Hi, the racking installers who buy from our catalogue keep asking for a pallet shuttle: a battery vehicle that runs on rails under the pallets in a deep storage lane, lifts one, carries it along and sets it down, in both directions. Their customers are smaller warehouses that don't want a forklift driving into the rack. Plan on 300 a year, at a build cost of about 12,000 euros each.

It takes 800 x 1200 pallets of up to 1500 kg, with the 1200 side across the lane, and they may sit 100 mm off centre along it. The running ledges are 922 mm apart between their inner edges. The pallet ledges are 119 above them and 1148 over the outsides. The rest of the rail section is yours. In the lowest lane the running ledge is 181 above the floor. A forklift moves the shuttle between lanes, on forks 160 wide, 50 thick and 300 apart inside, so keep it under 250 kg with batteries. Keep it under 1050 long too, because whatever sticks out past the last pallet is lost storage. I want the pallet at least 8 mm clear of its ledges within 2.5 s, then 0.6 m/s loaded and 1 m/s empty. Supply is 24 V, with eight hours of mixed work on a charge and batteries that are changed by hand. The driver gives orders with our 433 MHz remote.

It works indoors, with dust and the odd drip. It must stop for a person at either end and hold its load if the power fails. The stop functions will be assessed to ISO 13849-1. With each shuttle we also ship a short stretch of lane for training. That has to lie across a lorry bed, 2.4 m, and give at least half a metre of travel.

**Design reasoning**

**What the lane and the pallet ask**

I plan for 222 kg of shuttle, so 1722 kg rolls. On four wheels 500 apart along the lane that is 430 kg each. A pallet 100 off centre adds 1500 x 100 / 500 / 2 = 150 kg to two of them. The worst wheel therefore carries 580 kg, or 5.7 kN, and the running gear is sized for that. Between floor and pallet the lowest lane leaves 181 + 119 = 300 mm.

**A low body slung between the rails**

The hull is 892 wide and hangs between the running ledges, with its keel 83 above the floor and its decks 9 below the pallets. Two 12 V, 50 Ah batteries of 440 x 160 x 148 lie crosswise, side by side between the axles. Stacked, they would take 296 of the 300 mm. End to end along the lane they take 880, and the axles, which run right across, would have to lie beyond them. Half an axle, half a wheel and the buffer nose with its wall then add 15 + 50 + 54 at each end, which makes 1118, over the length limit.

The wheels are 100 in diameter. A 125 wheel would be kinder to its tread, but it stands 125 over the ledge and the pallet is at 119.

The forks pass on either side of a 252 mm keel, under rubber grip strips that are 99 above the floor.

**Raising the body on its own wheels**

Four screw jacks would each need 5.7 kN, a brake and synchronising. Instead each axle end sits in an eccentric with 11 mm of throw. Half a turn pushes the wheels down by 22, and the whole body rises with its decks. One gearmotor on a cross shaft turns all four through 08B chains, 15 to 25 teeth, which also serves the cost aim.

At mid stroke the load asks for 1722 x 9.81 x 0.011 = 186 N m. The gearmotor's 116 N m gives 116 x 25/15 x 0.97 = 188 N m, and 300 briefly. Even with the pallet on it from the start, the lift would take 372 J, which is 1.6 s at the motor's 230 W and about 2 s after losses. At both ends of the stroke the eccentrics stand at dead centre, where the load puts no torque on the drive. In between, the 220 N m brake holds 367 N m at the eccentrics.

The eccentrics are case-hardened, because needle rollers run directly on them. Bronze washers on both faces of each seat take the thrust.

**A tread that lies flat under a bowed axle**

Each wheel sits 58.5 outside its bearing, so the 30 mm axle carries 5.7 kN x 58.5 mm = 333 N m. At the drive axle's keyway that is about 145 MPa, which calls for 42CrMo4. The axle bows by 0.7 degrees at its bearings with a centred pallet and by 1.0 off centre. Each wheel bearing is therefore a self-aligning 22206, and each tread is a 0.5 degree cone that takes up part of the tilt. The tread is hot-cast polyurethane, 12.5 deep and 32 wide, on a C45 core.

**A travel drive that follows the axles**

If the travel motor were fixed to the hull, its chain centres would change from 95 to 87 as the axle drops 22. So the motor hangs on the rear axle in a milled aluminium bracket. A forked arm reaches to the front axle and takes the reaction, but stays free along the lane.

The drive gives 15.5 N m at the axle, which is 310 N at the tread. I estimate the drag at 1.5% of the weight, or 253 N. At 1900 rpm and 14:1 the shuttle does 0.71 m/s, and at 3000 rpm 1.12 m/s.

**Guiding and stopping**

Flanged wheels would rub along the ledge. Four crowned rollers bear on the rail's web instead, which leans out by 8 degrees. They have 1.7 of play a side when lowered and 4.8 when raised.

The spring brake gives 56 N m, or 1120 N, and stops a full pallet's 434 J within 0.39 m. Empty, the driven axle grips with about 330 N at a friction of 0.3, and stops 139 J in 0.43 m. Slots in the rail tell the shuttle to slow down 500 before its stop. Should that fail, two 250 J buffers meet the noses.

**Steel where the pallet presses, thin sheet elsewhere**

Each lifting strip, 85 x 760 x 6 in S355, carries 7.4 kN. It lies on the shoulder over a bearer welded to the 6 mm side plate. The offset of 19.5 bends the plate to about 43 MPa where the two seat holes weaken it. Those seats are milled, and mandrels through them line up both plates for welding.

Floor and end walls are one 3 mm sheet with four bends. At 6 mm they would add about 27 kg and use up nearly all of the mass allowance. At 300 a year, laser cutting and bending suit the steel, because changes cost no tool. Shafts, eccentrics and wheel cores are turned.

The cover is 704 x 889. An injection mould that large would weigh on 300 covers a year, so it is vacuum formed from ABS and routed. Gel batteries rather than lithium also serve the cost, and their 48 kg fits the limit.

**Wiring that stays off chains and axles**

Inverters, contactor, fuses, safety relay, radio and control board are screwed to one tray in the front bay. A sensor node at each end gathers the buttons, scanner and distance sensors. The battery leads and the travel motor's cable run along the right side, and the rear end's signals along the left. The travel cable's last bend flexes with the 22 mm stroke. The batteries plug into docks as they are lowered in, and a battery turned round can't seat.

**Putting it together, and getting back in**

The hull is welded and coated, then fitted with panels, scanners and the tray. Seats and eccentrics follow. The cross shaft is lowered in complete with its gearmotor and shimmed to the side plates. The travel cradle goes in, the axles are pushed through from the side, and wheels and chains follow. Shoulders and decks, batteries, cover and lid come last. A battery change needs only the lid. A new tyre means taking off the lid, the cover with its 17 screws, and a shoulder, held by 4 of its 11 deck screws. That is the price of a closed side.

**Check against the brief**

- Payload: not shown yet at 580 kg a wheel. The axle's 145 MPa reverses at every turn, so its fatigue strength at the keyway and bearing seats has to be worked out, and the axle thickened if it falls short. The tread's bond is to be tested on a drum at that load and 0.7 m/s.
- Pallet clearance: of the 13 nominal, tread squeeze and axle bow take about 2.5 at the worst corner of a pallet that is off centre, which leaves about 10 over a foot of the rail. Midway between feet the ledge gives too, so there it is to be tested.
- Lift time: about 2 s by calculation, met. The continuous torque has almost no margin, so mid stroke leans on the short-time rating.
- Speed: 1.12 m/s empty, met. 0.71 m/s loaded holds if drag stays under 310 N, to be tested.
- Length 939 of 1050 and mass 222 of 250 kg: met.
- Lane sizes and forks: met, with 922, 119 and 1148 at the rails and 24 between keel and fork.
- Eight hours: to be tested. Of 1200 Wh, gel batteries should give only about 80%, which allows a mean of 120 W, and the controls can take 46 of that. A loaded run takes 253 x 0.71 = 180 W at the tread, so the share of such runs has to be asked for, and lithium packs of the same size fitted if it is too high, because the bay is full and a heavier pack would pass 25 kg.
- Battery change: not shown. Each weighs 24 kg and is lifted from over 300 inside the hull, while ISO 11228-1 allows 25 kg only close to the body. If the lift fails its assessment, the packs must be split.
- 24 V: met, by two 12 V batteries in series. Remote: a 433 MHz receiver is fitted, its reach down a full lane to be tested.
- Stopping for people: scanners and stop buttons at both ends act through a two-channel relay. The scanners' fields must outreach the 0.43 m of braking plus the run during response, which is yet to be calculated. The ISO 13849-1 assessment is still to be done.
- Holding the load without power: met, by spring brakes on both drives; the lift's holds 367 N m against 186.
- Dust and drips: to be tested. There are gaskets and a drain under the batteries, but the lid is vented, the scanners' slots are open and the hull isn't watertight.
- Training lane: 1854 long over its buffer studs, with 708 of travel, met. Its rails are bent from S355MC sheet, because trainees will stand beside a full pallet and the usual galvanised sheet, DX51D, has no guaranteed yield strength. Rails for a rack should be rolled from a structural grade too. Midway between feet 837 apart, the worst wheel bends a rail by 5.7 kN x 837 mm / 4 = 1190 N m. On the section's 12 cm³ that is about 100 MPa, and about 125 with the rail's twist, against a yield strength of 355. The lane's strength is still missed, though: wheels and pallets also bend the 4 mm ledges crosswise, which may well be the larger share, and the sensor slots weaken the web. Both have to be worked out before release, and the ledges ribbed or thickened if they need it. The model has neither ribs nor thicker ledges.
- Cost: not costed, so the 12,000 euros stay open until parts and labour are priced. The single lift motor, bent sheet, formed cover and gel batteries serve it.

design.py (build123d, millimetres) builds the pieces and their assembly, and ends with product, the parts list, where each made piece names the folder of its shop programs. Its other words: bodies: what moves as one, the first standing still; joins: how the copies of a body hold; joints: a tree, each at 0 in the pose drawn; lifts_off: kept on by its weight, or free to be pulled out; stops: copies that meet at the end of a range; loops: pins that close a linkage; couples: gears, screws, belts and cables; cables: drawn only; order: each copy with the way it comes from, and how far; show: about six seconds of the product at work; stands: false if it is held, hung or bolted down; mounted: what a wall, door or bench holds; carries: the load of its use; yearly: how many are made in a year; spec: the ratings, loads, sizes and flows of such a product; drives: what moves each axis; tools: tool points with their payload; tolerances: datums, sizes and fits that matter, by piece. Part 1 of 4:

FILE: design.py
import functools
import math

from build123d import *


# Pallet shuttle for 1500 kg and 800 x 1200 pallets, on a short stretch of its lane.
# Sizes are in the hull's frame: x across the lane, y = 0 at the load centre, z = 0 under the keel.
KEEL_HEIGHT = 83  # over the floor, in the lowest lane of a rack

# Hull
HULL_X = 446  # half width
FRONT, REAR = -473, 430
BELLY, TOP = 18, 180
SHEET, PLATE, SIDE_T = 3, 4, 6  # thin and thick sheet, each bent at a radius of its thickness; side plates
FLOOR, WALL = BELLY + SHEET, HULL_X - SIDE_T
FRONT_LIP, REAR_LIP = -389, 394  # inner edges of the top flanges
KEEL_X = 126
KEEL_SCREWS = [(x, y) for y in (-247, 247) for x in (-110, 110)]
GRIP, GRIP_X, GRIP_YS = (298, 48, 2), 285, (-440, 19, 398)
NUMBER_PLATE, NUMBER_Y = (182, 182, 1), -217
TAG, TAG_AT = (56, 56, 1), (410, 52)
LAMP_AT, LAMP_LENS, LAMP_PITCH = (-81, -425), (11, 74), 15
LAMP_SCREWS = [(LAMP_AT[0] + x, LAMP_AT[1] + 50) for x in (-19, 19)]
LAMP_LEAD = (LAMP_AT[0], LAMP_AT[1] + 28)
BOSS_D, BOSS_H = 16, BELLY - SHEET
BAY_X, BAY_Y, BAY_TOP, TUNNEL_Y, SILL = 222, 208, 170, 40, 60  # battery bay
DRAIN_D, KEEL_NOTCH_Y, KEEL_NOTCH_W = 16, -295, 16  # what drips into the bay runs under its dividers, through the floor and out of the keel's notches
GROMMET_D, GROMMET_X, GROMMET_Z, POWER_X = 25, 418, 41, 372  # the looms and the battery leads pass the cross members here
STUD_X, STUD_YS = 208, (104, 196)  # flush heads under the battery bay
TIE_STUDS = [(-414, -338), (-313, -385), (-278, -253), (-416, -189), (-295, -104), (165, -410), (204, -310), (410, -189), *[(x, y) for x in (-357, -279) for y in (-198, -164)]]
CLIP_Y, CLIP_Z = 381, 87
RIVET_NUT, CLINCH = (7, 10, 15.5), {4: (5.4, 7.9, 2), 5: (6.4, 8.7, 2)}  # hole, head and length; hole, body and height

# Shoulders, decks and guides
SHOULDER_X, SHOULDER_TOP, SHOULDER_END = 507, 202, 394
UNDER_DECK = SHOULDER_TOP - PLATE
LEDGE_X, LEDGE_TOP, SLOPE_X = 326, 190, (354, 374)  # the cover's ledge and the slope up from it
SKIRT, SKIRT_TIP = (SHOULDER_X, 137), (449, 105)
ARCH_Y, ARCH_SPRING, ARCH_TOP, ARCH_CORNER = (185, 318), 143, 164, 12
CAP_SLANT, CAP_X = 50, 368
DECK, DECK_X = (85, 760, 6), 462.5
DECK_BOLTS = [(458, y) for y in (-353, -118, 118, 353)]
DECK_SCREWS = [(429, y) for y in (-364, -123, 123, 364)] + [(491, y) for y in (-364, 0, 364)]
BEARER = (20, DECK[1] - 4, 10)  # it carries the deck over the holes in the side plate
NOSE_X, NOSE_Z, NOSE_D, NOSE_L, NOSE_TIP = 479, 155, 52, 50, 16
NOSE_THREAD = 24  # it is screwed on from behind
ROLLER_X, ROLLER_Y, ROLLER_Z, ROLLER_D, ROLLER_H = 481, 349, 153, 60, 20
BLOCK_X, BLOCK_W, BLOCK_Z, PIN_D, PIN_SHANK = 467, 25, 168, 12, 14  # roller block
BRUSH_X, BRUSH_Z, BRUSH_PITCH = 485, 111, 16
RAIL_SENSOR_Y, RAIL_SENSOR_Z = 151, 169  # the right one sits so far ahead of the middle, the left one so far behind it

# Running gear
AXLE_Y, AXLE_Z, AXLE_D, AXLE_END = 250, 148, 30, 498
WHEEL_X, WHEEL_D, WHEEL_W = 484, 100, 32  # the tread takes all of the rail's flat that the side play leaves
TREAD, TREAD_EDGES = 12.5, (1, 3)  # deep enough to spread the load before it reaches the bond; radii of its inner edge and of the outer one, which clears the rail's bend
CORE_D, RIM_W, RIM_LAND = 70, 26, 2  # a lip of the tread lies on a land at each side of the rim
TREAD_CONE = 0.5  # degrees, falling toward the hull, so that the tread lies flat when a full pallet bows the axle
BUSH = (AXLE_D, 55, 20)  # keyless locking bush
B6201, B6809, NEEDLE = (12, 32, 10), (45, 58, 7), (90, 110, 25)  # ISO 15 bore, outside, width
B22206, B2205 = (30, 62, 20), (25, 52, 18)  # self-aligning by 2 and 1.5 degrees: a full pallet bows the axles by 0.7 degrees at their bearings
NEEDLE_SEAT, HOUSING_SEAT = NEEDLE[1] - 0.04, B2205[1] - 0.03  # pressed
BRACKET_SEAT, AXLE_FIT = B6809[1], AXLE_D + 0.012  # H7 for outer rings whose load stands still; m5 for the wheels' inner rings, which turn under theirs
PITCH, ROLLER_08B, TOOTH_W = 12.7, 8.51, 7.2  # ISO 606 chain 08B-1
SMALL_N, LARGE_N, SPROCKET_L, LINK_H = 15, 25, 20, 11.8
SHAFT_PLAY = 0.02  # the lift shaft and the axles' ends are ground so far under size, for their bearings to slide on
KEY, KEY_L, KEY_SUNK, GEARBOX_KEY_L = (8, 7), 18, 4, 50  # DIN 6885
CIRCLIPS = {12: (11.5, 1), 25: (23.9, 1.2), 45: (42.5, 1.75), -32: (33.7, 1.2)}  # DIN 471 and 472: groove, thickness

# Lift: half a turn of four eccentrics pushes the axles down by twice the throw
THROW = 11
ECC_Z = AXLE_Z - THROW
SPIGOT_D, SEAT_D, SEAT_L, SEAT_FLAT, SEAT_BOLT_R = 100, 152, 34, 60, 68
SEAT_BOLTS = [(SEAT_BOLT_R * math.cos(math.radians(a)), SEAT_BOLT_R * math.sin(math.radians(a))) for a in (-90, -55, 55, 90)]  # up, along
O_RING, O_GROOVE, O_RING_AT = (NEEDLE[0], 2.5), (94.2, 3.4), -3.7  # bore and cord; diameter and width of its groove
HUB_SEAL, AXLE_SEAL, SEAL_RELIEF = (38, 50, 7), (AXLE_D, 47, 7), (55, 1.5)  # they keep the grease in each wheel's bearing
COLLAR_D, COLLAR_T, NECK_D, PASSAGE_D = 118, 2.5, 84, 42  # eccentric
THRUST_BORE, THRUST_T, END_PLAY = NEEDLE[0] + 0.3, 2, 0.05  # a washer on each face of the seat takes the chain's tilt and the wheel's thrust; play a side
ECC_END = THRUST_T + END_PLAY  # the eccentric's outer face, from the hull's
ECC_CAP_D, ECC_CAP_T, ECC_THREAD = 98, 9, 12.5
ECC_BOLTS = [(-32 * math.cos(math.radians(a)), 32 * math.sin(math.radians(a))) for a in (-55, 0, 55)]
CHAIN_X = {-1: 397, 1: 378}  # planes of the front and the rear lift chains
SHAFT_Z, SHAFT_D, SHAFT_END, SHAFT_HOLE = 100, 25, 436, 36
SHAFT_TURN, TOOTH_TURN = -5, {-1: 180 / LARGE_N, 1: 0}  # timing: the front eccentrics have a tooth on top and the rear ones a gap, so that all four loaded runs are whole pitches
HOUSING_T, HOUSING_DEPTH, HOUSING_RELIEF, HOUSING_HOLE, HOUSING_BOLTS = 20, 16, (44, 1), 32, [(-4, -75), (-4, 75)]  # up, along
SHIM_T = 2  # room to lower the lift shaft in; the shims are picked to suit the welded hull
GEARBOX_W, GEARBOX_BOLTS = 100, [(y, SHAFT_Z + z) for y in (-35, 35) for z in (-35, 35)]
STAY_T, STAY_Y, STAY_BUSH, LUG = 6, 170, (8, 22, 12, 16), (12, 30)  # the gearbox hangs on its shaft, and a stay takes its torque to a lug
STAY_X = -BAY_X - PLATE - LUG[0] - STAY_BUSH[3] / 2
GEARBOX_X = STAY_X - STAY_T / 2
POST_X, LIFT_SENSOR_Y, SENSOR_GAP = 301, -180, 2  # the torque arm passes the lift sensors' faces
TENSIONER_Y, TENSIONER_ZS = 165, (72, 140)  # screws of the chain tensioners; the upper ones lie behind the skirt
TENSIONER_T, TENSIONER_BAR, TENSIONER_Z = 15, 12, 124  # its arm reaches in between the two runs of a chain
SHOE, SHOE_CROWN, SHOE_PITCH = (46, 24, 12), 20, 34  # two screws astride the slack run draw the shoe in, by up to 21 more, which takes up 8 of wear

# Travel: the gearmotor hangs on the rear axle, and its torque arm rides on the front axle
BRACKET_X, BRACKET_T, BRACKET_HOLE = 297, 32, 53
BRACKET_FACE = BRACKET_X + BRACKET_T
TRAVEL_CHAIN_X, TRAVEL_CENTRES, MOTOR_DROP, MOTOR_SET = 339, 95, 27, 3  # a new chain has 0.5 of slack; the motor slides out in slots to take up 6 of wear
MOTOR_Y = AXLE_Y + TRAVEL_CENTRES * math.cos(math.radians(MOTOR_DROP))
MOTOR_Z = AXLE_Z - TRAVEL_CENTRES * math.sin(math.radians(MOTOR_DROP))
MOTOR_PILOT, MOTOR_BOLTS = (60, 3), [(x, y) for x in (-27, 27) for y in (-27, 27)]
ARM_T, ARM_Z, ARM_H, ARM_BOLTS = 8, 155, 28, (160, 195)
SLIDER, SLIDER_WAIST, SLIDER_PLAY = (AXLE_D + 0.2, 54, 20), 40, 0.3  # the arm's fork holds it up and down and leaves it free along the lane, so the arm never sets the wheelbase
SLIDER_X = BRACKET_FACE + ARM_T / 2
CLAMP, CLAMP_SLIT, CLAMP_SCREW, CLAMP_SEAT = (AXLE_D, 54, 15), 1.5, 21, 8  # two-piece collars, which set the arm off its sensors without a groove in the axle
LIFT_SENSOR_ZS = (ARM_Z + ARM_H / 2 - 2, ARM_Z - ARM_H / 2 - 2 * THROW + 2)  # lowered and raised: the arm covers each for the last 2 mm of its stroke
HOUSING_X = WALL - SHIM_T
SHAFT_BEARING_X = HOUSING_X - HOUSING_T + HOUSING_DEPTH - B2205[2]
SHAFT_CLIP = SHAFT_BEARING_X - 0.5 - CIRCLIPS[25][1]
SHAFT_CLIPS = (SHAFT_CLIP, -SHAFT_CLIP - CIRCLIPS[25][1], GEARBOX_X + 0.3, GEARBOX_X - GEARBOX_W - 0.3 - CIRCLIPS[25][1])
KEY_SET = (SPROCKET_L - TOOTH_W) / 2  # from a sprocket's teeth to the middle of its key
SHAFT_KEYS = [side * (CHAIN_X[end] - end * KEY_SET) for side in (1, -1) for end in (1, -1)]

# End panels, in x and z as seen from outside
PANEL_TOP = 175
PANEL_EDGE = [(145, PANEL_TOP), (174, 121), (189, 64)]  # arc down the side of the centre panel
PANEL_WAIST, PANEL_GAP = (157, 46), 4
WING = [(388, PANEL_TOP), (373, 125, 300), (355, 80, 30)]
PANEL_SCREWS = [(x, z) for x, z in ((-149, 156), (149, 156), (-120, 29), (120, 29))]
DISPLAY_AT, DISPLAY_WINDOW, DISPLAY_CASE = (-81, 124), (98, 56), (112, 68)
SCANNER_AT, SCANNER_WINDOW = (74, 60), (161, 41)  # an open slot
BUTTON_HOLE, START_AT, STOP_AT, RESET_AT = 22.3, (-159, 98), (-159, 68), (225, 97)
EYE_X, EYE_Z, EYE_WINDOW, EYE_EARS = 232, 153, (51, 25), 33
EYE_TILT, WEDGE, WEDGE_Z = 12, (10, 20, 12), EYE_Z - 4  # the end sensors look up and ahead, at the next pallet on the ledges
TOP_EYE_X, TOP_EYE_YS = 150, (-447, -423)
BUMPER_X, BUMPER_TOP, BUMPER_H, BUMPER_OUT = (163, 335), 134, (20, 12), 15
BUMPER_CORE, BUMPER_CORE_AT, BUMPER_PITCH = (130, 8, 4), (250, 127), 100  # a tapped strip in the rubber
BUMPER_SCREWS = [(BUMPER_CORE_AT[0] + way * BUMPER_PITCH / 2, BUMPER_CORE_AT[1]) for way in (-1, 1)]
SCANNER_X, SCANNER_EARS, SCANNER_BACK = 87, 55, 95

# Cover and battery lid
COVER_T, COVER_HOLE = 3, 7
COVER_GAP, GASKET_T, GASKET_HOLE = 1, 1.5, 11  # the cover seats on the heads of its rivet nuts, and squeezes the foam by a third
COVER_X, COVER_Y = 352, (FRONT + 7, REAR - 7)
RIM_Z, RIDGE_Z, RECESS_Z, WELL_Z = TOP + COVER_GAP, LEDGE_TOP + COVER_GAP, 175, BAY_TOP + COVER_GAP  # undersides
RIDGE_X, RIDGE_RAMP, CORNER_X = 293, 9, 322  # each ridge steps down round the screws in the cover's corners
RECESS_X, RECESS_SLOPE = 284, (10, 21)
NOTCH = [(6, COVER_Y[0]), (100, -406), (196, -406), (216, COVER_Y[0])]
FRONT_SCREWS = [(x, FRONT + 20) for x in (-331, -250, 0, 250, 331)] + [(TOP_EYE_X, -397)]
REAR_SCREWS = [(x, REAR - 15) for x in (-331, -250, 0, 250, 331)]
LEDGE_SCREWS = [(341, y) for y in (-371, 0, 371)]
WELL, WELL_SLOPE = [(122, -255, 14), (146, -306, 8), (240, -306, 16), (240, 307, 16), (146, 307, 8), (122, 256, 14)], 6  # right half; the lid lies in it
HINGE_WINDOW = (44, 261, 305)  # width, from and to; but for these the well is open only over the battery bay, and roofs the electrics
LID_T, LID_X, LID_FRONT, LID_SWING, HINGE_ARM_T = 1.5, 236, -302, 181, 4  # open, the lid's frame lies on the cover
LID_Z = WELL_Z + COVER_T
TONGUE_X, TONGUE_Y, TAB, TAB_Y, TAB_T = (178, 202), -246, (13, 26), -250, 3  # raised pads beside the feet of the lid's frame
HINGE_X, HINGE_Y, HINGE_L, LEAF_T, KNUCKLE, HINGE_PITCH = 170, 283, 50, 6, 13, 30  # both leaves lie on top
LEAF_Z = LID_Z + LID_T + HINGE_ARM_T
HINGE_Z = LEAF_Z + KNUCKLE / 2
LEAF_SCREWS, ARM_SCREWS = [[(way * HINGE_PITCH / 2, leaf * HINGE_PITCH / 2) for way in (-1, 1)] for leaf in (1, -1)]  # from the middle of the pin
HINGE_PAD, SHELF_W, SHELF_T, SHELF_SCREWS = (40, 10, LEAF_Z - BAY_TOP), 140, 5, [(-35, 145), (35, 145)]  # under the fixed leaf
FRAME_BAR, FRAME_R, FRAME_HEAD, FRAME_FOOT, FRAME_SPREAD = (18, 10), 36, (124, 238), -266, 10
RUNG_YS = (57, -170)
BATTERY, BATTERY_Y = (440, 160, 148), 126
BATTERY_BASE, DOCK, DOCK_PINS, DOCK_NOSE = (404, 12), (24, 30, 24), (8, 14, 14), 16  # a battery plugs in as it is lowered; turned round, it stands on the dock's pins
DOCK_EAR = BATTERY_Y - STUD_YS[0]
DOCK_STUDS = [(STUD_X, end * BATTERY_Y + way * DOCK_EAR) for end in (1, -1) for way in (-1, 1)]
PEG_STUDS = [(x, end * y) for end in (1, -1) for x, y in ((-STUD_X, STUD_YS[0]), (-STUD_X, STUD_YS[1]), (STUD_X, STUD_YS[1]))]
LINK_X = 259
POWER_Y = -382  # the battery leads stay on the floor until they are ahead of the front axle
WELD_STUDS = [(x, y) for x in (LINK_X, POWER_X) for y in (-70, 70)] + [(POWER_X, -260), (POWER_X, -340), (320, POWER_Y), (255, POWER_Y)]  # for their ties
WALL_TIE_Y, WALL_TIE_Z = 120, 110  # a tie keeps each rail sensor's lead off the chain

# Electrics
TRAY, TRAY_Y, TRAY_Z = (690, 146, 6), -293, FLOOR + BOSS_H
TRAY_TOP = TRAY_Z + TRAY[2]
TRAY_SCREWS = [(x, TRAY_Y + y) for x in (-222, 222) for y in (-60, 60)]
LOOM_Y = TRAY_Y + 65  # the leads that must pass under the front axle are tied down along the tray's rear edge
LOOM_TIES = [(x, LOOM_Y) for x in (-60, 50, 130, 200)]
INVERTER_X, INVERTER_HOLES = 288, [(x, y) for x in (-48, 48) for y in (-62, 62)]
UNITS = {"radio": (-40, 50), "relay": (18, 60), "node": (80, 62), "fuse": (130, 50), "contactor": (180, 45)}  # x, half the pitch of its two screws
REAR_NODE = (-265, 345)
BOARD, BOARD_CORNER, BOARD_AT, BOARD_LIFT = (140, 100, 1.6), 3, (-142, -314), 8
BOARD_HOLES = [(x, y) for x in (-65, 65) for y in (-45, 45)]
SOCKETS = {"lamp": (-45, -42), "front node": (15, -42), "radio": (38, -42), "lift inverter": (-62, -25), "rear node": (-62, -5), "left rail": (-62, 15),
           "travel inverter": (62, -25), "relay": (62, -5), "supply": (62, 18), "right rail": (40, 42), "lowered": (22, 42), "raised": (4, 42)}

# Lane: rails 922 apart and 1148 over all, with the pallet ledge 9 above the lowered decks
RAIL_Y, RAIL_GAP, RAIL_OVER, RAIL_LEAN, RAIL_FLANGE = (-590, 1190), 922, 1148, 8, 48
TYRE_SET = 0.1  # the middle of each tread flattens so far under the shuttle's weight
RUN_Z = AXLE_Z - WHEEL_D / 2 + TYRE_SET
PALLET_Z = SHOULDER_TOP + DECK[2] + 9
SIDE_PLAY = 2  # a side, when lowered, for the rack's tolerance; raised, the rollers still meet the webs before the tyres leave the flat
RAIL_WEB = ROLLER_X + ROLLER_D / 2 + SIDE_PLAY - (ROLLER_Z - RUN_Z) * math.tan(math.radians(RAIL_LEAN))
RAIL_L, RAIL_MID = RAIL_Y[1] - RAIL_Y[0], sum(RAIL_Y) / 2
FOOT_T, FOOT_W, FOOT_BOLT, FOOT_BOLT_Z, FOOT_TOE = 6, 110, 32, 68, 100
STOP_T, STOP_TOP, STOP_Y = 15, 200, RAIL_L / 2 + 2  # it stays under the pallet ledge
BUFFER, BUFFER_STUD = (60, 90, 4), (10, 35)  # diameter, length and plates; a pair takes the 434 J of a full pallet at full speed
BUFFER_X, BUFFER_Z = 482, NOSE_Z + THROW  # it meets a nose lowered or raised, and clears the hull
FOOT_YS = (FOOT_W / 2 - STOP_Y, 0, STOP_Y - FOOT_W / 2)
MARK, SLOW_RUN = (44, 12), 500  # slots in each web, which its sensor reads: stop at either end, and so far before it slow down
MARK_YS = [end * (RAIL_MID - before) - RAIL_SENSOR_Y for end in (-1, 1) for before in (0, SLOW_RUN)]
FREE_RUN = STOP_Y - BUFFER[1] - SHOULDER_END - PLATE - NOSE_L  # from the lane's middle to a buffer

CLEAR = {3: 3.4, 4: 4.5, 5: 5.5, 6: 6.6, 8: 9, 10: 11}  # clearance holes
THREAD_PITCH = {3: 0.5, 4: 0.7, 5: 0.8, 6: 1, 8: 1.25, 10: 1.5}
WASHER_T = 1.6  # M6
EDGE_BREAK = 0.3  # cut edges that a hand meets are chamfered so far, or tumbled; they are drawn square
TAP_DRILL = {3: 2.5, 4: 3.3, 5: 4.2, 6: 5, 8: 6.8}
UP, DOWN = (Align.CENTER, Align.CENTER, Align.MIN), (Align.CENTER, Align.CENTER, Align.MAX)


def outline(points):
    """A sketch through (x, y) or (x, y, corner radius) points."""
    with BuildSketch() as sketch:
        Polygon(*[p[:2] for p in points], align=None)
        for p in points:
            if len(p) > 2 and p[2]:
                fillet(sketch.vertices().sort_by_distance((p[0], p[1], 0))[0], p[2])
    return sketch.sketch


def folded(points, t):
    """Section of a bent sheet: the points follow one face, and the metal lies to their left."""
    spots = [Vector(p) for p in points]
    lefts = [(b - a).normalized().rotate(Axis.Z, 90) for a, b in zip(spots, spots[1:])]
    near, far = [], []
    for spot, a, b in zip(spots, lefts[:1] + lefts, lefts + lefts[-1:]):
        other, turn = spot + (a + b) * (t / (1 + a.dot(b))), a.cross(b).Z
        near.append((spot.X, spot.Y, 0 if abs(turn) < 1e-6 else 2 * t if turn > 0 else t))
        far.append((other.X, other.Y, 0 if abs(turn) < 1e-6 else t if turn > 0 else 2 * t))
    return outline(near + far[::-1])


def both_sides(half):
    """The right half of an outline, completed by its mirror image."""
    return half + [(-p[0], *p[1:]) for p in reversed(half) if p[0]]


def turned(profile):
    """A round body about z from (radius, z) points."""
    with BuildPart() as body:
        with BuildSketch(Plane.XZ):
            add(outline(profile))
        revolve(axis=Axis.Z)
    return body.part


def ring_profile(bore, outside, width, edge=0.3):
    r, big = bore / 2, outside / 2
    return [(r + edge, 0), (big - edge, 0), (big, edge), (big, width - edge), (big - edge, width), (r + edge, width), (r, width - edge), (r, edge)]


def blind_thread(d, depth):
    """What drill and tap take out under z = 0."""
    core, drilled = TAP_DRILL[d] / 2, depth + 3 * THREAD_PITCH[d]
    return turned([(0, 0), (d / 2, 0), (d / 2, -depth), (core, -depth), (core, -drilled), (0, -drilled - 0.6 * core)])


def facing(x, y, z, way, up=None):
    """A place whose z axis points along way; its x axis is upright where it can be."""
    return Plane((x, y, z), x_dir=up or ((1, 0, 0) if way[2] else (0, 0, 1)), z_dir=way).location


def pitch_radius(n):
    return PITCH / 2 / math.sin(math.pi / n)


def tip_radius(n):
    return round(pitch_radius(n) + 2.5)


def tooth_gap(n):
    """One flank of the gap that points along +x: seat's floor, seat's end, a point on the flank, and where it leaves the tips."""
    seat, flank, span = 0.51 * ROLLER_08B, 0.12 * ROLLER_08B * (n + 2), 60 - 45 / n
    inward, centre = Vector(-1, 0).rotate(Axis.Z, -span), Vector(pitch_radius(n), 0)
    pivot, r = centre + inward * (seat + flank), tip_radius(n) + 0.3
    tip = pivot.normalized().rotate(Axis.Z, -math.degrees(math.acos((pivot.length ** 2 + r ** 2 - flank ** 2) / (2 * pivot.length * r)))) * r
    end = centre + inward * seat
    return centre - Vector(seat, 0), end, pivot + ((end + tip) / 2 - pivot).normalized() * flank, tip


def tooth_gaps(n):
    floor, end, flank, tip = tooth_gap(n)
    low = lambda p: (p.X, -p.Y)
    with BuildSketch() as gap:
        with BuildLine():
            ThreePointArc(tip, flank, end)
            ThreePointArc(end, floor, low(end))
            ThreePointArc(low(end), low(flank), low(tip))
            Polyline(low(tip), (tip.X + 2, -tip.Y), (tip.X + 2, tip.Y), tip)
        make_face()
    with BuildSketch() as gaps:
        with PolarLocations(0, n):
            add(gap.sketch)
    return gaps.sketch


def tooth_profile(n, z):
    """The rim of a sprocket's blank about the chain's plane z, from its upper face down."""
    r, half = tip_radius(n), TOOTH_W / 2
    return [(r - 4, z + half), (r, z + half - 1), (r, z - half + 1), (r - 4, z - half)]


# ---------------------------------------------------------------- hull

ENDS = [Pos(0, FRONT, 0), Pos(0, REAR, 0) * Rot(0, 0, 180)]  # each end wall's outer face is y = 0, and outside is -y
SIDES = [Location(), Rot(0, 0, 180)]


def on_ends(points):
    """(x, depth) behind each end wall, as (x, y) of the hull."""
    return [(x, FRONT + depth) for x, depth in points] + [(-x, REAR - depth) for x, depth in points]


FLOOR_STUDS = TIE_STUDS + PEG_STUDS + DOCK_STUDS
TOP_EYE_SCREWS = [(TOP_EYE_X + ear, y) for y in TOP_EYE_YS for ear in (-EYE_EARS, EYE_EARS)]
SCANNER_SCREWS = on_ends([(SCANNER_X + ear, SCANNER_BACK) for ear in (-SCANNER_EARS, SCANNER_EARS)])
REAR_NODE_SCREWS = [(REAR_NODE[0] + way * UNITS["node"][1], REAR_NODE[1]) for way in (-1, 1)]


TUB_SECTION = [(FRONT_LIP, TOP), (FRONT, TOP), (FRONT, BELLY), (REAR, BELLY), (REAR, TOP), (REAR_LIP, TOP)]


def make_tub():
    with BuildPart() as tub:
        with BuildSketch(Plane.YZ):
            add(folded(TUB_SECTION, SHEET))
        extrude(amount=HULL_X, both=True)
        for end in ENDS:
            wall = Plane(end * Plane.XZ.location)
            with BuildSketch(wall):
                with Locations(DISPLAY_AT):  # openings behind the panels
                    RectangleRounded(DISPLAY_CASE[0] + 4, DISPLAY_CASE[1] + 4, 3)
                with Locations((START_AT[0], (START_AT[1] + STOP_AT[1]) / 2)):
                    SlotCenterToCenter(START_AT[1] - STOP_AT[1], 31, rotation=90)
                with Locations(SCANNER_AT):
                    RectangleRounded(*SCANNER_WINDOW, 2)
                with Locations((-EYE_X, EYE_Z), (EYE_X, EYE_Z)):
                    RectangleRounded(*EYE_WINDOW, 2)
                with Locations(RESET_AT):
                    Circle(BUTTON_HOLE / 2)
                with Locations(*[(side * x, z) for side in (-1, 1) for x, z in BUMPER_SCREWS]):
                    Circle(CLEAR[4] / 2)
                with Locations(*PANEL_SCREWS):
                    Circle(CLINCH[4][0] / 2)
            extrude(amount=-SHEET, mode=Mode.SUBTRACT)
        with BuildSketch(Plane.XY.offset(TOP)):
            with Locations((TOP_EYE_X, sum(TOP_EYE_YS) / 2)):
                RectangleRounded(EYE_WINDOW[0], EYE_WINDOW[1] + TOP_EYE_YS[1] - TOP_EYE_YS[0], 2)
            with Locations(*FRONT_SCREWS, *REAR_SCREWS):
                Circle(RIVET_NUT[0] / 2)
        extrude(amount=-SHEET, mode=Mode.SUBTRACT)
        with Locations(*[(x, y, TOP) for x, y in TOP_EYE_SCREWS]):
            CounterSinkHole(CLEAR[3] / 2, 1.12 * 3, SHEET, 90)
        with Locations((*LAMP_LEAD, FLOOR)):
            Hole(8, SHEET)  # the lamp's gland
        with Locations((0, 0, FLOOR)):
            Hole(DRAIN_D / 2, SHEET)
        with Locations(*[(x, y, FLOOR) for x, y in FLOOR_STUDS]):
            Hole(2.5, SHEET)
    return tub.part


def side_plate(sensor_y):
    """A side plate on the right, in the hull's frame."""
    low, high, corner = FLOOR, TOP - SHEET, SHEET + 0.5
    with BuildPart() as plate:
        with BuildSketch(Plane.YZ.offset(WALL)):
            add(outline([(FRONT + SHEET, low, corner), (REAR - SHEET, low, corner), (REAR - SHEET, high, corner), (REAR_LIP - 0.5, high), (REAR_LIP - 0.5, TOP + 1),
                         (DECK[1] / 2 - 2, UNDER_DECK), (2 - DECK[1] / 2, UNDER_DECK), (FRONT_LIP + 0.5, UNDER_DECK - 11), (FRONT_LIP + 0.5, high), (FRONT + SHEET, high, corner)]))
            with Locations((-AXLE_Y, ECC_Z), (AXLE_Y, ECC_Z)):
                Circle(SPIGOT_D / 2, mode=Mode.SUBTRACT)
            with Locations(*[(y + along, ECC_Z + up) for y in (-AXLE_Y, AXLE_Y) for up, along in SEAT_BOLTS], *[(along, SHAFT_Z + up) for up, along in HOUSING_BOLTS]):
                Circle(CLEAR[8] / 2, mode=Mode.SUBTRACT)
            with Locations((0, SHAFT_Z)):
                Circle(SHAFT_HOLE / 2, mode=Mode.SUBTRACT)
            with Locations((-CLIP_Y, CLIP_Z), (CLIP_Y, CLIP_Z), *[(end * TENSIONER_Y, z) for end in (-1, 1) for z in TENSIONER_ZS]):
                Circle(CLEAR[6] / 2, mode=Mode.SUBTRACT)
            with Locations((sensor_y, RAIL_SENSOR_Z)):
                Circle(6.25, mode=Mode.SUBTRACT)
        extrude(amount=SIDE_T)
        bores = plate.edges().filter_by(GeomType.CIRCLE).filter_by(lambda e: abs(e.radius - SPIGOT_D / 2) < 0.01)
        chamfer(bores.group_by(Axis.X)[0], 0.6)
    return plate.part


def make_right_side_plate():
    return side_plate(-RAIL_SENSOR_Y)


def make_left_side_plate():
    with BuildPart() as plate:
        add(side_plate(RAIL_SENSOR_Y))
        mirror(about=Plane.YZ, mode=Mode.REPLACE)
    return plate.part


SHELF_BOLTS = [(side * HINGE_X + x, z) for side in (1, -1) for x, z in SHELF_SCREWS]


def make_cross_member():
    bay = BAY_X + PLATE
    with BuildPart() as member:
        with BuildSketch(Plane.XZ):
            add(outline(both_sides([(WALL, FLOOR), (WALL, SILL), (bay, SILL, 5), (bay, BAY_TOP)])))
            with Locations(*[(x, GROMMET_Z) for x in (-GROMMET_X, POWER_X, GROMMET_X)]):
                Circle(GROMMET_D / 2, mode=Mode.SUBTRACT)
        extrude(amount=PLATE / 2, both=True)
        with Locations(*[facing(x, -PLATE / 2, z, (0, -1, 0)) for x, z in SHELF_BOLTS]):
            CounterSinkHole(CLEAR[5] / 2, 1.12 * 5, PLATE, 90)
    return member.part


def make_bay_side():
    with BuildPart() as side:
        with BuildSketch(Plane.YZ):
            with Locations((0, FLOOR)):
                Rectangle(2 * BAY_Y, BAY_TOP - FLOOR, align=(Align.CENTER, Align.MIN))
            with Locations((0, SHAFT_Z + 50)):
                SlotCenterToCenter(100, SHAFT_D + 7, rotation=90, mode=Mode.SUBTRACT)  # the lift shaft is lowered in
            with Locations((-BATTERY_Y, FLOOR), (BATTERY_Y, FLOOR)):
                RectangleRounded(DOCK[1] + 4, 2 * (DOCK[2] + 16), 3, mode=Mode.SUBTRACT)  # the docks reach through
        extrude(amount=PLATE / 2, both=True)
    return side.part


def make_bay_divider():
    with BuildPart() as divider:
        with BuildSketch(Plane.XZ):
            with Locations((0, FLOOR)):
                Rectangle(2 * BAY_X, SHAFT_Z + 40 - FLOOR, align=(Align.CENTER, Align.MIN))
                with GridLocations(BAY_X - DRAIN_D * 2, 0, 3, 1):
                    Circle(DRAIN_D / 2, mode=Mode.SUBTRACT)
        extrude(amount=PLATE / 2, both=True)
    return divider.part


def make_sensor_post():
    front, back, top = -BAY_Y, LIFT_SENSOR_Y + 15, LIFT_SENSOR_ZS[0] + 12
    with BuildPart() as post:
        with BuildSketch(Plane.YZ):
            add(outline([(front, FLOOR), (back, FLOOR), (back, top, 5), (LIFT_SENSOR_Y - 15, top, 5), (front, SILL)]))
            with Locations(*[(LIFT_SENSOR_Y, z) for z in LIFT_SENSOR_ZS]):
                Circle(6.25, mode=Mode.SUBTRACT)
        extrude(amount=PLATE)
    return post.part


def make_stay_lug():
    half = LUG[1] / 2
    with BuildPart() as lug:
        with BuildSketch(Plane.YZ):
            add(outline([(-half, FLOOR), (half, FLOOR), (half, SHAFT_Z + half, 5), (-half, SHAFT_Z + half, 5)]))
            with Locations((0, SHAFT_Z)):
                Circle(4, mode=Mode.SUBTRACT)  # M8
        extrude(amount=LUG[0])
    return lug.part


WEDGE_FACE = Pos(0, 0, -WEDGE[2]) * Rot(-EYE_TILT, 0, 0)


def make_sensor_wedge():
    """Its back lies on an end wall at z = 0; y is up."""
    half, lean = WEDGE[1] / 2, WEDGE[1] / 2 * math.tan(math.radians(EYE_TILT))
    with BuildPart() as wedge:
        with BuildSketch(Plane.YZ):
            add(outline([(-half, 0), (-half, lean - WEDGE[2]), (half, -lean - WEDGE[2]), (half, 0)]))
        extrude(amount=WEDGE[0] / 2, both=True)
        with Locations(WEDGE_FACE):
            Cylinder(2, 3 * WEDGE[2], mode=Mode.SUBTRACT)  # M4
    return wedge.part


BOSS_OUTSIDE = [(BOSS_D / 2 - 0.5, BOSS_H), (BOSS_D / 2, BOSS_H - 0.5), (BOSS_D / 2, 0)]


def make_weld_boss():
    return turned([*BOSS_OUTSIDE, (2.5, 0), (2.5, BOSS_H)])  # M5 through


def make_deck_bearer():
    with BuildPart() as bearer:
        Box(*BEARER, align=(Align.MIN, Align.CENTER, Align.MAX))
        with Locations(*[(x - HULL_X, y) for x, y in DECK_BOLTS]):
            Hole(4)  # M8
    return bearer.part


KEEL_SECTION = [(-KEEL_X, BELLY), (-KEEL_X, 0), (KEEL_X, 0), (KEEL_X, BELLY)]


def make_keel():
    with BuildPart() as keel:
        with BuildSketch(Plane.XZ.offset(0.5 - REAR)):
            add(folded(KEEL_SECTION, SHEET))
        extrude(amount=REAR - FRONT - 1)
        with BuildSketch():
            with Locations(*KEEL_SCREWS):
                Circle(3)
            with Locations(LAMP_AT), GridLocations(LAMP_PITCH, 0, 3, 1):
                RectangleRounded(LAMP_LENS[0] + 0.6, LAMP_LENS[1] + 0.6, 3.3)
        extrude(amount=SHEET, mode=Mode.SUBTRACT)
        with Locations((-KEEL_X, KEEL_NOTCH_Y), (KEEL_X, KEEL_NOTCH_Y)):
            Box(6 * SHEET, KEEL_NOTCH_W, BELLY, align=UP, mode=Mode.SUBTRACT)
        with Locations(*[facing(x, y, 0, (0, 0, -1)) for x, y in LAMP_SCREWS]):
            CounterSinkHole(CLEAR[3] / 2, 1.12 * 3, SHEET, 90)
    return keel.part


def pad(size, corner):
    with BuildPart() as part:
        with BuildSketch():
            RectangleRounded(size[0], size[1], corner)
        extrude(amount=size[2])
    return part.part


def make_grip_strip():
    return pad(GRIP, 1)


def make_number_plate():
    return pad(NUMBER_PLATE, 5)


def make_number_tag():
    return pad(TAG, 3)


# ---------------------------------------------------------------- shoulders

SHOULDER_SECTION = [SKIRT_TIP, SKIRT, (SHOULDER_X, SHOULDER_TOP), (SLOPE_X[1], SHOULDER_TOP), (SLOPE_X[0], LEDGE_TOP), (LEDGE_X, LEDGE_TOP)]
SLOPE_LEFT = 13  # so much of the slope runs on beside the caps
CAP_SECTION = [(DECK[1] / 2, UNDER_DECK), (SHOULDER_END, UNDER_DECK - (SHOULDER_END - DECK[1] / 2) * math.tan(math.radians(CAP_SLANT))), (SHOULDER_END, RUN_Z)]


def make_shoulder():
    half, wall_x = DECK[1] / 2, SHOULDER_X - PLATE
    skirt = (Vector(SKIRT_TIP) - Vector(SKIRT)).normalized()
    with BuildPart() as shoulder:
        with BuildSketch(Plane.XZ):
            add(folded(SHOULDER_SECTION, PLATE))
        extrude(amount=SHOULDER_END, both=True)
        slope = (Vector(SHOULDER_SECTION[3]) - Vector(SHOULDER_SECTION[4])).normalized()
        notch, square = Vector(SHOULDER_SECTION[4]) + slope * SLOPE_LEFT, slope.rotate(Axis.Z, 90) * 8
        with BuildSketch(Plane.XZ.offset(half), Plane.XZ.offset(-SHOULDER_END)):  # the ends are cut back under the caps
            add(outline([tuple(notch + square)[:2], tuple(notch - square)[:2], (wall_x - PLATE, TOP + 2), (wall_x - PLATE, 210)]))
        extrude(amount=SHOULDER_END - half, mode=Mode.SUBTRACT)
        with BuildSketch(Plane.YZ.offset(wall_x - PLATE)):
            for end in (-1, 1):
                add(outline([(end * half, 210), (end * half, UNDER_DECK - PLATE - 1), (end * SHOULDER_END, TOP + 1), (end * SHOULDER_END, 210)]))
        extrude(amount=2 * PLATE, mode=Mode.SUBTRACT)
        with BuildSketch(Plane.YZ.offset(HULL_X)):  # wheel arches and sensor slots
            for end in (-1, 1):
                inner, outer, arch = end * ARCH_Y[0], end * ARCH_Y[1], end * (2 * AXLE_Y - ARCH_Y[0])
                with BuildLine():
                    Polyline((arch, ARCH_SPRING), (outer, ARCH_SPRING), (outer, RUN_Z), (inner, RUN_Z), (inner, ARCH_SPRING))
                    ThreePointArc((inner, ARCH_SPRING), (end * AXLE_Y, ARCH_TOP), (arch, ARCH_SPRING))
                make_face()
            with Locations((-RAIL_SENSOR_Y, RAIL_SENSOR_Z), (RAIL_SENSOR_Y, RAIL_SENSOR_Z)):
                SlotOverall(26, 16)
        extrude(amount=SHOULDER_X - HULL_X, mode=Mode.SUBTRACT)
        tips = shoulder.edges().filter_by_position(Axis.X, HULL_X, SKIRT_TIP[0]).filter_by_position(Axis.Z, RUN_Z, ARCH_SPRING)
        fillet(tips.filter_by(lambda e: round(abs(e.center().Y)) in ARCH_Y), ARCH_CORNER)
        sill, across = Vector(SKIRT) + skirt * 9, skirt.rotate(Axis.Z, 90) * 7
        for end in (-1, 1):  # the guide rollers' windows run through the bend
            with BuildSketch(Plane.XZ.offset(end * ROLLER_Y)):
                add(outline([tuple(sill + across)[:2], (SHOULDER_X + 3, SKIRT[1] - 5), (SHOULDER_X + 3, ROLLER_Z + 12), (wall_x - 7, ROLLER_Z + 12), tuple(sill - across)[:2]]))
            extrude(amount=24, both=True, mode=Mode.SUBTRACT)
        with BuildSketch(Plane.XY.offset(SHOULDER_TOP)):
            with Locations(*DECK_BOLTS):
                Circle(CLEAR[8] / 2)
            with Locations((ROLLER_X, -ROLLER_Y), (ROLLER_X, ROLLER_Y)):
                Circle(9.5)  # heads of the roller pins
            with Locations(*DECK_SCREWS):
                Circle(2)  # M4
        extrude(amount=-PLATE, mode=Mode.SUBTRACT)
        with BuildSketch(Plane.XY.offset(SHOULDER_TOP)), Locations((WHEEL_X - WHEEL_W / 2 - 2, -AXLE_Y), (WHEEL_X - WHEEL_W / 2 - 2, AXLE_Y)):
            RectangleRounded(2 * WHEEL_W, 70, 2, align=(Align.MIN, Align.CENTER))  # over the wheels, and through the bend
        extrude(amount=-2 * PLATE, mode=Mode.SUBTRACT)
        with Locations(*[(x, y, LEDGE_TOP) for x, y in LEDGE_SCREWS]):
            Hole(RIVET_NUT[0] / 2, PLATE)
    return shoulder.part


def shoulder_cap():
    """The cap at the right shoulder's rear end, in the hull's frame."""
    knee, slant, inner = Vector(0, *CAP_SECTION[1]), Vector(0, 1, 0).rotate(Axis.X, -CAP_SLANT), HULL_X + 0.5
    with BuildPart() as cap:
        with BuildSketch(Plane.YZ.offset(CAP_X)):
            add(folded(CAP_SECTION, PLATE))
        extrude(amount=SHOULDER_X - CAP_X)
        with BuildSketch(Plane.XZ.offset(-SHOULDER_END)):
            add(outline([(inner, SKIRT_TIP[1]), SKIRT_TIP, SKIRT, (SHOULDER_X, RUN_Z), (inner, RUN_Z)]))
            with Locations((NOSE_X, NOSE_Z)):
                Circle(CLEAR[8] / 2)
        extrude(amount=-PLATE, mode=Mode.SUBTRACT)
        with Locations(facing(*(knee - slant * 1.5), tuple(slant), up=(1, 0, 0))):  # over the hull only the slant is left
            Box(inner, TOP, TOP, align=(Align.MIN, Align.CENTER, Align.MIN), mode=Mode.SUBTRACT)
    return cap.part


def make_shoulder_cap():
    return shoulder_cap()


def make_mirrored_shoulder_cap():
    with BuildPart() as cap:
        add(shoulder_cap())
        mirror(about=Plane.XZ, mode=Mode.REPLACE)
    return cap.part


def make_roller_block():
    wall_x = SHOULDER_X - PLATE
    with BuildPart() as block:
        with BuildSketch(Plane.XZ):
            add(outline([(BLOCK_X, BLOCK_Z), (wall_x, BLOCK_Z), (wall_x, UNDER_DECK - 5), (wall_x - 5, UNDER_DECK), (BLOCK_X, UNDER_DECK)]))
        extrude(amount=BLOCK_W / 2, both=True)
        with Locations((ROLLER_X, 0, UNDER_DECK)):
            CounterSinkHole(PIN_SHANK / 2, PIN_SHANK / 2 + 0.6, counter_sink_angle=90)
    return block.part


PIN_CLIP = ROLLER_Z - B6201[2] / 2 - CIRCLIPS[12][1]  # height of the circlip's underside
PIN_STEP, PIN_FIT = ROLLER_Z + B6201[2] / 2, PIN_SHANK / 2 + 0.012  # the shank is pressed into its block
PIN_OUTSIDE = [(PIN_D / 2 - 0.8, PIN_CLIP - 3), (PIN_D / 2, PIN_CLIP - 2.2), (PIN_D / 2, PIN_STEP), (PIN_FIT - 0.3, PIN_STEP), (PIN_FIT, PIN_STEP + 0.8), (PIN_FIT, UNDER_DECK), (8.5, UNDER_DECK),
               (8.5, SHOULDER_TOP - 1), (8, SHOULDER_TOP - 0.5)]


def groove(size, at):
    """What a circlip's groove takes out, for a circlip that stands on z = at."""
    d, t = CIRCLIPS[size]
    r0, r1 = (d / 2, size / 2 + 1) if size > 0 else (-size / 2 - 1, d / 2)
    return turned([(r0, at - 0.1), (r1, at - 0.1), (r1, at + t + 0.05), (r0, at + t + 0.05)])


def make_roller_pin():
    with BuildPart() as pin:
        add(turned([(0, PIN_OUTSIDE[0][1] + 2), (1.15, PIN_OUTSIDE[0][1]), *PIN_OUTSIDE, (0, PIN_OUTSIDE[-1][1])]))
        add(groove(12, PIN_CLIP), mode=Mode.SUBTRACT)
    return pin.part


ROLLER_CROWN = 1.5
ROLLER_INSIDE = [(B6201[1] / 2 + 0.6, ROLLER_H / 2), (B6201[1] / 2, ROLLER_H / 2 - 0.6), (B6201[1] / 2, -B6201[2] / 2), (14, -B6201[2] / 2), (14, -ROLLER_H / 2)]


def make_guide_roller():
    rim = ROLLER_D / 2 - ROLLER_CROWN
    with BuildPart() as roller:
        with BuildSketch(Plane.XZ):
            with BuildLine():
                Polyline((rim, ROLLER_H / 2), *ROLLER_INSIDE, (rim, -ROLLER_H / 2))
                ThreePointArc((rim, -ROLLER_H / 2), (ROLLER_D / 2, 0), (rim, ROLLER_H / 2))
            make_face()
        revolve(axis=Axis.Z)
        add(groove(-32, B6201[2] / 2 + 0.1), mode=Mode.SUBTRACT)
    return roller.part

NOSE_ARC = [(NOSE_TIP / 2, NOSE_L), (21, 25), (NOSE_D / 2, 0)]


def make_nose():
    with BuildPart() as nose:
        with BuildSketch(Plane.XZ):
            with BuildLine():
                Polyline(NOSE_ARC[-1], (0, 0), (0, NOSE_L), NOSE_ARC[0])
                ThreePointArc(*NOSE_ARC)
            make_face()
        revolve(axis=Axis.Z)
        with Locations(facing(0, 0, 0, (0, 0, -1))):
            add(blind_thread(8, NOSE_THREAD), mode=Mode.SUBTRACT)
    return nose.part


BRUSH_SCREWS = [(BRUSH_X + way * BRUSH_PITCH / 2, BRUSH_Z) for way in (-1, 1)]


def make_brush_tab():
    with BuildPart() as tab:
        with BuildSketch(Plane.XZ):
            add(outline([(BRUSH_X - 15, BRUSH_Z - 6, 2), (BRUSH_X + 15, BRUSH_Z - 6, 2), (BRUSH_X + 15, BRUSH_Z + 26), (BRUSH_X - 15, BRUSH_Z + 10)]))
            with Locations(*BRUSH_SCREWS):
                Circle(2, mode=Mode.SUBTRACT)  # M4
        extrude(amount=PLATE / 2, both=True)
    return tab.part


def make_lifting_strip():
    with BuildPart() as strip:
        with BuildSketch():
            with Locations((DECK_X, 0)):
                RectangleRounded(DECK[0], DECK[1], 3)
        extrude(amount=DECK[2])
        for d, places in ((8, DECK_BOLTS), (4, DECK_SCREWS)):
            with Locations(*[(x, y, DECK[2]) for x, y in places]):
                CounterSinkHole(CLEAR[d] / 2, 1.12 * d, counter_sink_angle=90)
    return strip.part


# ---------------------------------------------------------------- lift (round pieces: z points outward, from the hull's side face; x is up)

SEAT_FLANGE = SIDE_T + 10
SEAT_OUTSIDE = [(SPIGOT_D / 2 - 0.8, 0), (SPIGOT_D / 2 - 0.075, -0.8), (SPIGOT_D / 2 - 0.075, -SIDE_T), (SEAT_D / 2 - 0.5, -SIDE_T), (SEAT_D / 2, -SIDE_T - 0.5),
                (SEAT_D / 2, 0.5 - SEAT_FLANGE), (SEAT_D / 2 - 0.5, -SEAT_FLANGE), (SEAT_FLAT - 1, -SEAT_FLANGE), (SEAT_FLAT - 1, 0.5 - SEAT_L), (SEAT_FLAT - 1.5, -SEAT_L)]
NEEDLE_AT = 1 - SEAT_L
SEAT_BORE = NEEDLE[0] + 0.6
SEAT_INSIDE = [(SEAT_BORE / 2 + 0.4, 0), (SEAT_BORE / 2, -0.4), (SEAT_BORE / 2, NEEDLE_AT + NEEDLE[2]),
               (NEEDLE_SEAT / 2, NEEDLE_AT + NEEDLE[2]), (NEEDLE_SEAT / 2, 0.8 - SEAT_L), (NEEDLE_SEAT / 2 + 0.8, -SEAT_L)]


def make_eccentric_seat():
    with BuildPart() as seat:
        add(turned(SEAT_OUTSIDE + SEAT_INSIDE[::-1]))
        with Locations((0, 0, O_RING_AT)):
            Cylinder(O_GROOVE[0] / 2, O_GROOVE[1], mode=Mode.SUBTRACT)
        with Locations((SEAT_FLAT, 0, 0)):
            Box(SEAT_D, SEAT_D, SEAT_L, align=(Align.MIN, Align.CENTER, Align.MAX), mode=Mode.SUBTRACT)  # clears the deck
        with Locations(*SEAT_BOLTS):
            Hole(4)  # M8
    return seat.part


def make_inner_thrust_washer():
    return make_sleeve(THRUST_BORE, COLLAR_D, THRUST_T)


def make_outer_thrust_washer():
    return make_sleeve(THRUST_BORE, ECC_CAP_D, THRUST_T)


COLLAR_AT = -SEAT_L - ECC_END
JOURNAL = [(NEEDLE[0] / 2 - 0.6, ECC_END), (NEEDLE[0] / 2, ECC_END - 1.2), (NEEDLE[0] / 2, COLLAR_AT + 1.3), (NEEDLE[0] / 2 - 0.3, COLLAR_AT + 1.3), (NEEDLE[0] / 2 - 0.3, COLLAR_AT)]
COLLAR = [(COLLAR_D / 2, COLLAR_AT), (COLLAR_D / 2, COLLAR_AT - COLLAR_T)]
BEARING_AT = NEEDLE_AT + (NEEDLE[2] - B22206[2]) / 2  # the wheel's load passes straight through both bearings
BEARING_END, BORE_DEPTH = BEARING_AT + B22206[2], ECC_END - BEARING_AT
SEAL_DEPTH = SEAL_RELIEF[1] + AXLE_SEAL[2]


def seal_pocket(seal):
    """What a seal's seat takes out under z = 0, behind a relief for the bearing's rollers."""
    wide, relief, r = SEAL_RELIEF[0] / 2, -SEAL_RELIEF[1], seal[1] / 2
    return turned([(0, 0), (wide, 0), (wide, relief), (r + 0.5, relief), (r, relief - 0.5), (r, -SEAL_DEPTH), (0, -SEAL_DEPTH)])


def eccentric(end):
    z = CHAIN_X[end] - HULL_X
    with BuildPart() as body:
        add(turned([(0, ECC_END), *JOURNAL, *COLLAR, (NECK_D / 2, COLLAR_AT - COLLAR_T), (NECK_D / 2, z + TOOTH_W / 2), *tooth_profile(LARGE_N, z), (0, z - TOOTH_W / 2)]))
        with BuildSketch(Plane.XY.offset(z)):
            add(tooth_gaps(LARGE_N), rotation=TOOTH_TURN[end])
        extrude(amount=TOOTH_W / 2, both=True, mode=Mode.SUBTRACT)
        with Locations((THROW, 0, ECC_END)):
            CounterBoreHole(PASSAGE_D / 2, B22206[1] / 2, BORE_DEPTH)
            Cone(B22206[1] / 2, B22206[1] / 2 + 0.6, 0.6, align=DOWN, mode=Mode.SUBTRACT)
        with Locations((THROW, 0, BEARING_AT)):
            add(seal_pocket(AXLE_SEAL), mode=Mode.SUBTRACT)
        with Locations(*[(x, y, ECC_END) for x, y in ECC_BOLTS]):
            add(blind_thread(6, ECC_THREAD), mode=Mode.SUBTRACT)
    return body.part


def make_front_eccentric():
    return eccentric(-1)


def make_rear_eccentric():
    return eccentric(1)


CAP_SPIGOT = (B22206[1] - 0.06, BORE_DEPTH - B22206[2] - 0.15)  # it centres the cap, carries the seal and keeps the outer ring in


def make_eccentric_cap():
    r, length = CAP_SPIGOT[0] / 2, CAP_SPIGOT[1]
    with BuildPart() as cap:
        Cylinder(ECC_CAP_D / 2, ECC_CAP_T, align=UP)
        with Locations(facing(THROW, 0, -length, (0, 0, -1))):
            add(turned([(0, 0), (r - 0.5, 0), (r, -0.5), (r, -length), (0, -length)]))
            add(seal_pocket(HUB_SEAL), mode=Mode.SUBTRACT)
            Hole(PASSAGE_D / 2)
        with Locations(*ECC_BOLTS):
            Hole(CLEAR[6] / 2)
    return cap.part


def shaft_profile(d, end):
    r = (d - SHAFT_PLAY) / 2
    return [(0, -end), (d / 2 - 1, -end), (r, 1 - end), (r, end - 1), (d / 2 - 1, end), (0, end)]


def keyways(d, places):
    """What the keyways (middle, length) take out of a shaft along z; they open toward +x."""
    with BuildPart() as ways:
        with BuildSketch(Plane.ZY.offset(KEY_SUNK - d / 2)):
            for middle, length in places:
                with Locations((middle, 0)):
                    SlotOverall(length, KEY[0])
        extrude(amount=-KEY[1])
    return ways.part


GEARBOX_KEY_X = GEARBOX_X - GEARBOX_W / 2
SHAFT_KEYWAYS = [(x, KEY_L) for x in SHAFT_KEYS] + [(GEARBOX_KEY_X, GEARBOX_KEY_L)]
AXLE_KEYWAY = (TRAVEL_CHAIN_X + KEY_SET + 10, KEY_L + 20)  # long enough to lay the key in beside the sprocket


def make_lift_shaft():
    with BuildPart() as shaft:
        add(turned(shaft_profile(SHAFT_D, SHAFT_END)))
        for at in SHAFT_CLIPS:
            add(groove(25, at), mode=Mode.SUBTRACT)
        add(keyways(SHAFT_D, SHAFT_KEYWAYS), mode=Mode.SUBTRACT)
    return shaft.part


def housing_outline():
    (low, far), r = HOUSING_BOLTS[1], B2205[1] / 2 + 9
    return outline([(low - 13, -far - 13, 10), (low + 13, -far - 13, 10), (r, -r / 2, 30), (r, r / 2, 30), (low + 13, far + 13, 10), (low - 13, far + 13, 10), (-r, r / 2, 30), (-r, -r / 2, 30)])


def make_shaft_housing():
    with BuildPart() as housing:
        with BuildSketch():
            add(housing_outline())
            with Locations(*HOUSING_BOLTS):
                Circle(4, mode=Mode.SUBTRACT)  # M8
        extrude(amount=-HOUSING_T)
        with Locations(facing(0, 0, -HOUSING_T, (0, 0, -1))):
            CounterBoreHole(HOUSING_HOLE / 2, HOUSING_SEAT / 2, HOUSING_DEPTH)
            Hole(HOUSING_RELIEF[0] / 2, HOUSING_DEPTH + HOUSING_RELIEF[1])
            Cone(HOUSING_SEAT / 2, HOUSING_SEAT / 2 + 0.6, 0.6, align=DOWN, mode=Mode.SUBTRACT)
    return housing.part


def make_housing_shim():
    with BuildPart() as shim:
        with BuildSketch():
            add(housing_outline())
            Circle(SHAFT_HOLE / 2 + 1, mode=Mode.SUBTRACT)
            with Locations(*HOUSING_BOLTS):
                Circle(CLEAR[8] / 2, mode=Mode.SUBTRACT)
        extrude(amount=SHIM_T)
    return shim.part


RING_BORE, RING_L, RING_PILOT, RING_FIT = 27, SHIM_T + SIDE_T, (HOUSING_HOLE / 2 - 0.04, 3), SHAFT_HOLE / 2 + 0.025
RING_OUTSIDE = [(RING_PILOT[0] - 0.5, -RING_PILOT[1]), (RING_PILOT[0], 0.5 - RING_PILOT[1]), (RING_PILOT[0], 0), (RING_FIT - 0.5, 0), (RING_FIT, 1), (RING_FIT, RING_L)]


def make_centring_ring():
    """Pressed through a side plate from outside, it pilots the housing behind it."""
    return turned([*RING_OUTSIDE, (RING_BORE / 2, RING_L), (RING_BORE / 2, -RING_PILOT[1])])


def make_gearbox_stay():
    plate, eye = GEARBOX_BOLTS[-1][0] + 13, STAY_BUSH[1] / 2 + 9
    with BuildPart() as stay:
        with BuildSketch(Plane.YZ):
            with Locations((0, SHAFT_Z)):
                add(outline([(-plate, -plate, 10), (plate, -plate, 40), (STAY_Y + eye, -eye, 14), (STAY_Y + eye, eye, 14), (plate, plate, 40), (-plate, plate, 10)]))
                Circle(SHAFT_D, mode=Mode.SUBTRACT)
            with Locations((STAY_Y, SHAFT_Z)):
                Circle(STAY_BUSH[1] / 2, mode=Mode.SUBTRACT)
            with Locations(*GEARBOX_BOLTS):
                Circle(CLEAR[8] / 2, mode=Mode.SUBTRACT)
        extrude(amount=STAY_T)
    return stay.part


TENSIONER_HOLES = [x + way * SHOE_PITCH / 2 for x in CHAIN_X.values() for way in (-1, 1)]  # for a front and for a rear chain


def make_tensioner_bracket():
    foot, tip, half = WALL - TENSIONER_BAR, min(TENSIONER_HOLES) - 9, TENSIONER_BAR / 2
    low, high = TENSIONER_ZS[0] - 10, TENSIONER_ZS[1] + 10
    with BuildPart() as bracket:
        with BuildSketch(Plane.XZ):
            add(outline([(WALL, low), (WALL, high), (foot, high, 3), (foot, TENSIONER_Z + half, 4), (tip, TENSIONER_Z + half, 2), (tip, TENSIONER_Z - half, 2),
                         (foot, TENSIONER_Z - half, 4), (foot, low, 3)]))
        extrude(amount=TENSIONER_T / 2, both=True)
        with Locations(*[facing(WALL, 0, z, (1, 0, 0)) for z in TENSIONER_ZS], *[Pos(x, 0, TENSIONER_Z + half) for x in TENSIONER_HOLES]):
            Hole(3, TENSIONER_BAR)  # M6
    return bracket.part


def shoe_outline():
    """Across the shoe: its back lies on y = 0, and its crown is up."""
    with BuildSketch() as sketch:
        Rectangle(*SHOE[1:], align=(Align.CENTER, Align.MIN))
        with Locations((0, SHOE[2] - SHOE_CROWN)):
            Circle(SHOE_CROWN, mode=Mode.INTERSECT)
    return sketch.sketch


def make_chain_shoe():
    with BuildPart() as shoe:
        with BuildSketch(Plane.YZ):
            add(shoe_outline())
        extrude(amount=SHOE[0] / 2, both=True)
        with GridLocations(SHOE_PITCH, 0, 2, 1):
            Hole(CLEAR[6] / 2)
    return shoe.part


# ---------------------------------------------------------------- travel

AXLE_SEAT_END = HULL_X + BEARING_END + 1


def make_idle_axle():
    ends, r = shaft_profile(AXLE_D, AXLE_END), (AXLE_D - SHAFT_PLAY) / 2
    return turned([*ends[:3], (r, -AXLE_SEAT_END), (AXLE_FIT / 2, -AXLE_SEAT_END), (AXLE_FIT / 2, AXLE_SEAT_END), (r, AXLE_SEAT_END), *ends[3:]])


def make_drive_axle():
    with BuildPart() as shaft:
        add(make_idle_axle())
        add(keyways(AXLE_D, [AXLE_KEYWAY]), mode=Mode.SUBTRACT)
    return shaft.part


QUILL_D, QUILL_STEP, QUILL_TOP = 48, BRACKET_FACE - TRAVEL_CHAIN_X, SPROCKET_L - TOOTH_W / 2
QUILL_FIT, QUILL_BORE = B6809[0] / 2 + 0.005, AXLE_D + 0.03  # k6; F7, for a bearing seat of the axle to pass through
QUILL_CLIP = QUILL_STEP - BRACKET_T - 0.2 - CIRCLIPS[45][1]
QUILL_END = QUILL_STEP - BRACKET_T - 6
QUILL_JOURNAL = [(QUILL_FIT - 0.8, QUILL_END), (QUILL_FIT, QUILL_END + 0.8), (QUILL_FIT, QUILL_STEP), (QUILL_D / 2, QUILL_STEP), (QUILL_D / 2, -TOOTH_W / 2)]
QUILL_HUB = [(QUILL_D / 2 - 0.5, QUILL_TOP), (QUILL_D / 2, QUILL_TOP - 0.5), (QUILL_D / 2, TOOTH_W / 2)]
SHROUD_D, SHROUD_W = 46, 5  # a groove on each side of the teeth clears the chain's plates; ISO 606 allows a shroud of 46.7
SHROUD_ZS = (-TOOTH_W / 2 - SHROUD_W, TOOTH_W / 2)


def make_axle_sprocket():
    """Its long hub runs in the motor bracket, so that the cradle is one unit, and the axle slides through it."""
    r = QUILL_BORE / 2
    with BuildPart() as sprocket:
        add(turned([(r, QUILL_TOP - 0.6), (r + 0.6, QUILL_TOP), *QUILL_HUB, *tooth_profile(SMALL_N, 0), *QUILL_JOURNAL[::-1], (r, QUILL_END)]))
        add(groove(45, QUILL_CLIP), mode=Mode.SUBTRACT)
        with Locations(*[(0, 0, z) for z in SHROUD_ZS]):
            add(make_sleeve(SHROUD_D, QUILL_D, SHROUD_W), mode=Mode.SUBTRACT)
        extrude(tooth_gaps(SMALL_N), amount=TOOTH_W / 2, both=True, mode=Mode.SUBTRACT)
        add(hub_bore(AXLE_D, -2 * QUILL_END), mode=Mode.SUBTRACT)
        with Locations(facing(QUILL_D / 2, 0, SET_SCREW_AT, (1, 0, 0))):
            Hole(3, QUILL_D / 2)  # M6
    return sprocket.part


HUB_END, BUSH_AT = HULL_X + BEARING_END - WHEEL_X, WHEEL_W / 2 - 6 - BUSH[2]
CORE_HUB = [(HUB_SEAL[0] / 2 - 0.8, HUB_END), (HUB_SEAL[0] / 2, HUB_END + 1.5), (HUB_SEAL[0] / 2, -WHEEL_W / 2)]
RIM_SIDE = [(CORE_D / 2, WHEEL_W / 2), (CORE_D / 2, WHEEL_W / 2 - RIM_LAND), (WHEEL_D / 2 - TREAD, RIM_W / 2)]
CORE_RIM = [(r, -z) for r, z in RIM_SIDE] + RIM_SIDE[::-1]  # knurled and primed for the tread
CORE_INSIDE = [(BUSH[1] / 2 + 0.6, WHEEL_W / 2), (BUSH[1] / 2, WHEEL_W / 2 - 0.6), (BUSH[1] / 2, BUSH_AT), (AXLE_D / 2 + 0.6, BUSH_AT), (AXLE_D / 2 + 0.025, BUSH_AT - 0.6), (AXLE_D / 2 + 0.025, HUB_END)]


def make_wheel_core():
    return turned(CORE_HUB + CORE_RIM + CORE_INSIDE)


def make_tyre():
    fall = WHEEL_W * math.tan(math.radians(TREAD_CONE))
    return turned([*CORE_RIM, (WHEEL_D / 2, WHEEL_W / 2, TREAD_EDGES[1]), (WHEEL_D / 2 - fall, -WHEEL_W / 2, TREAD_EDGES[0])])
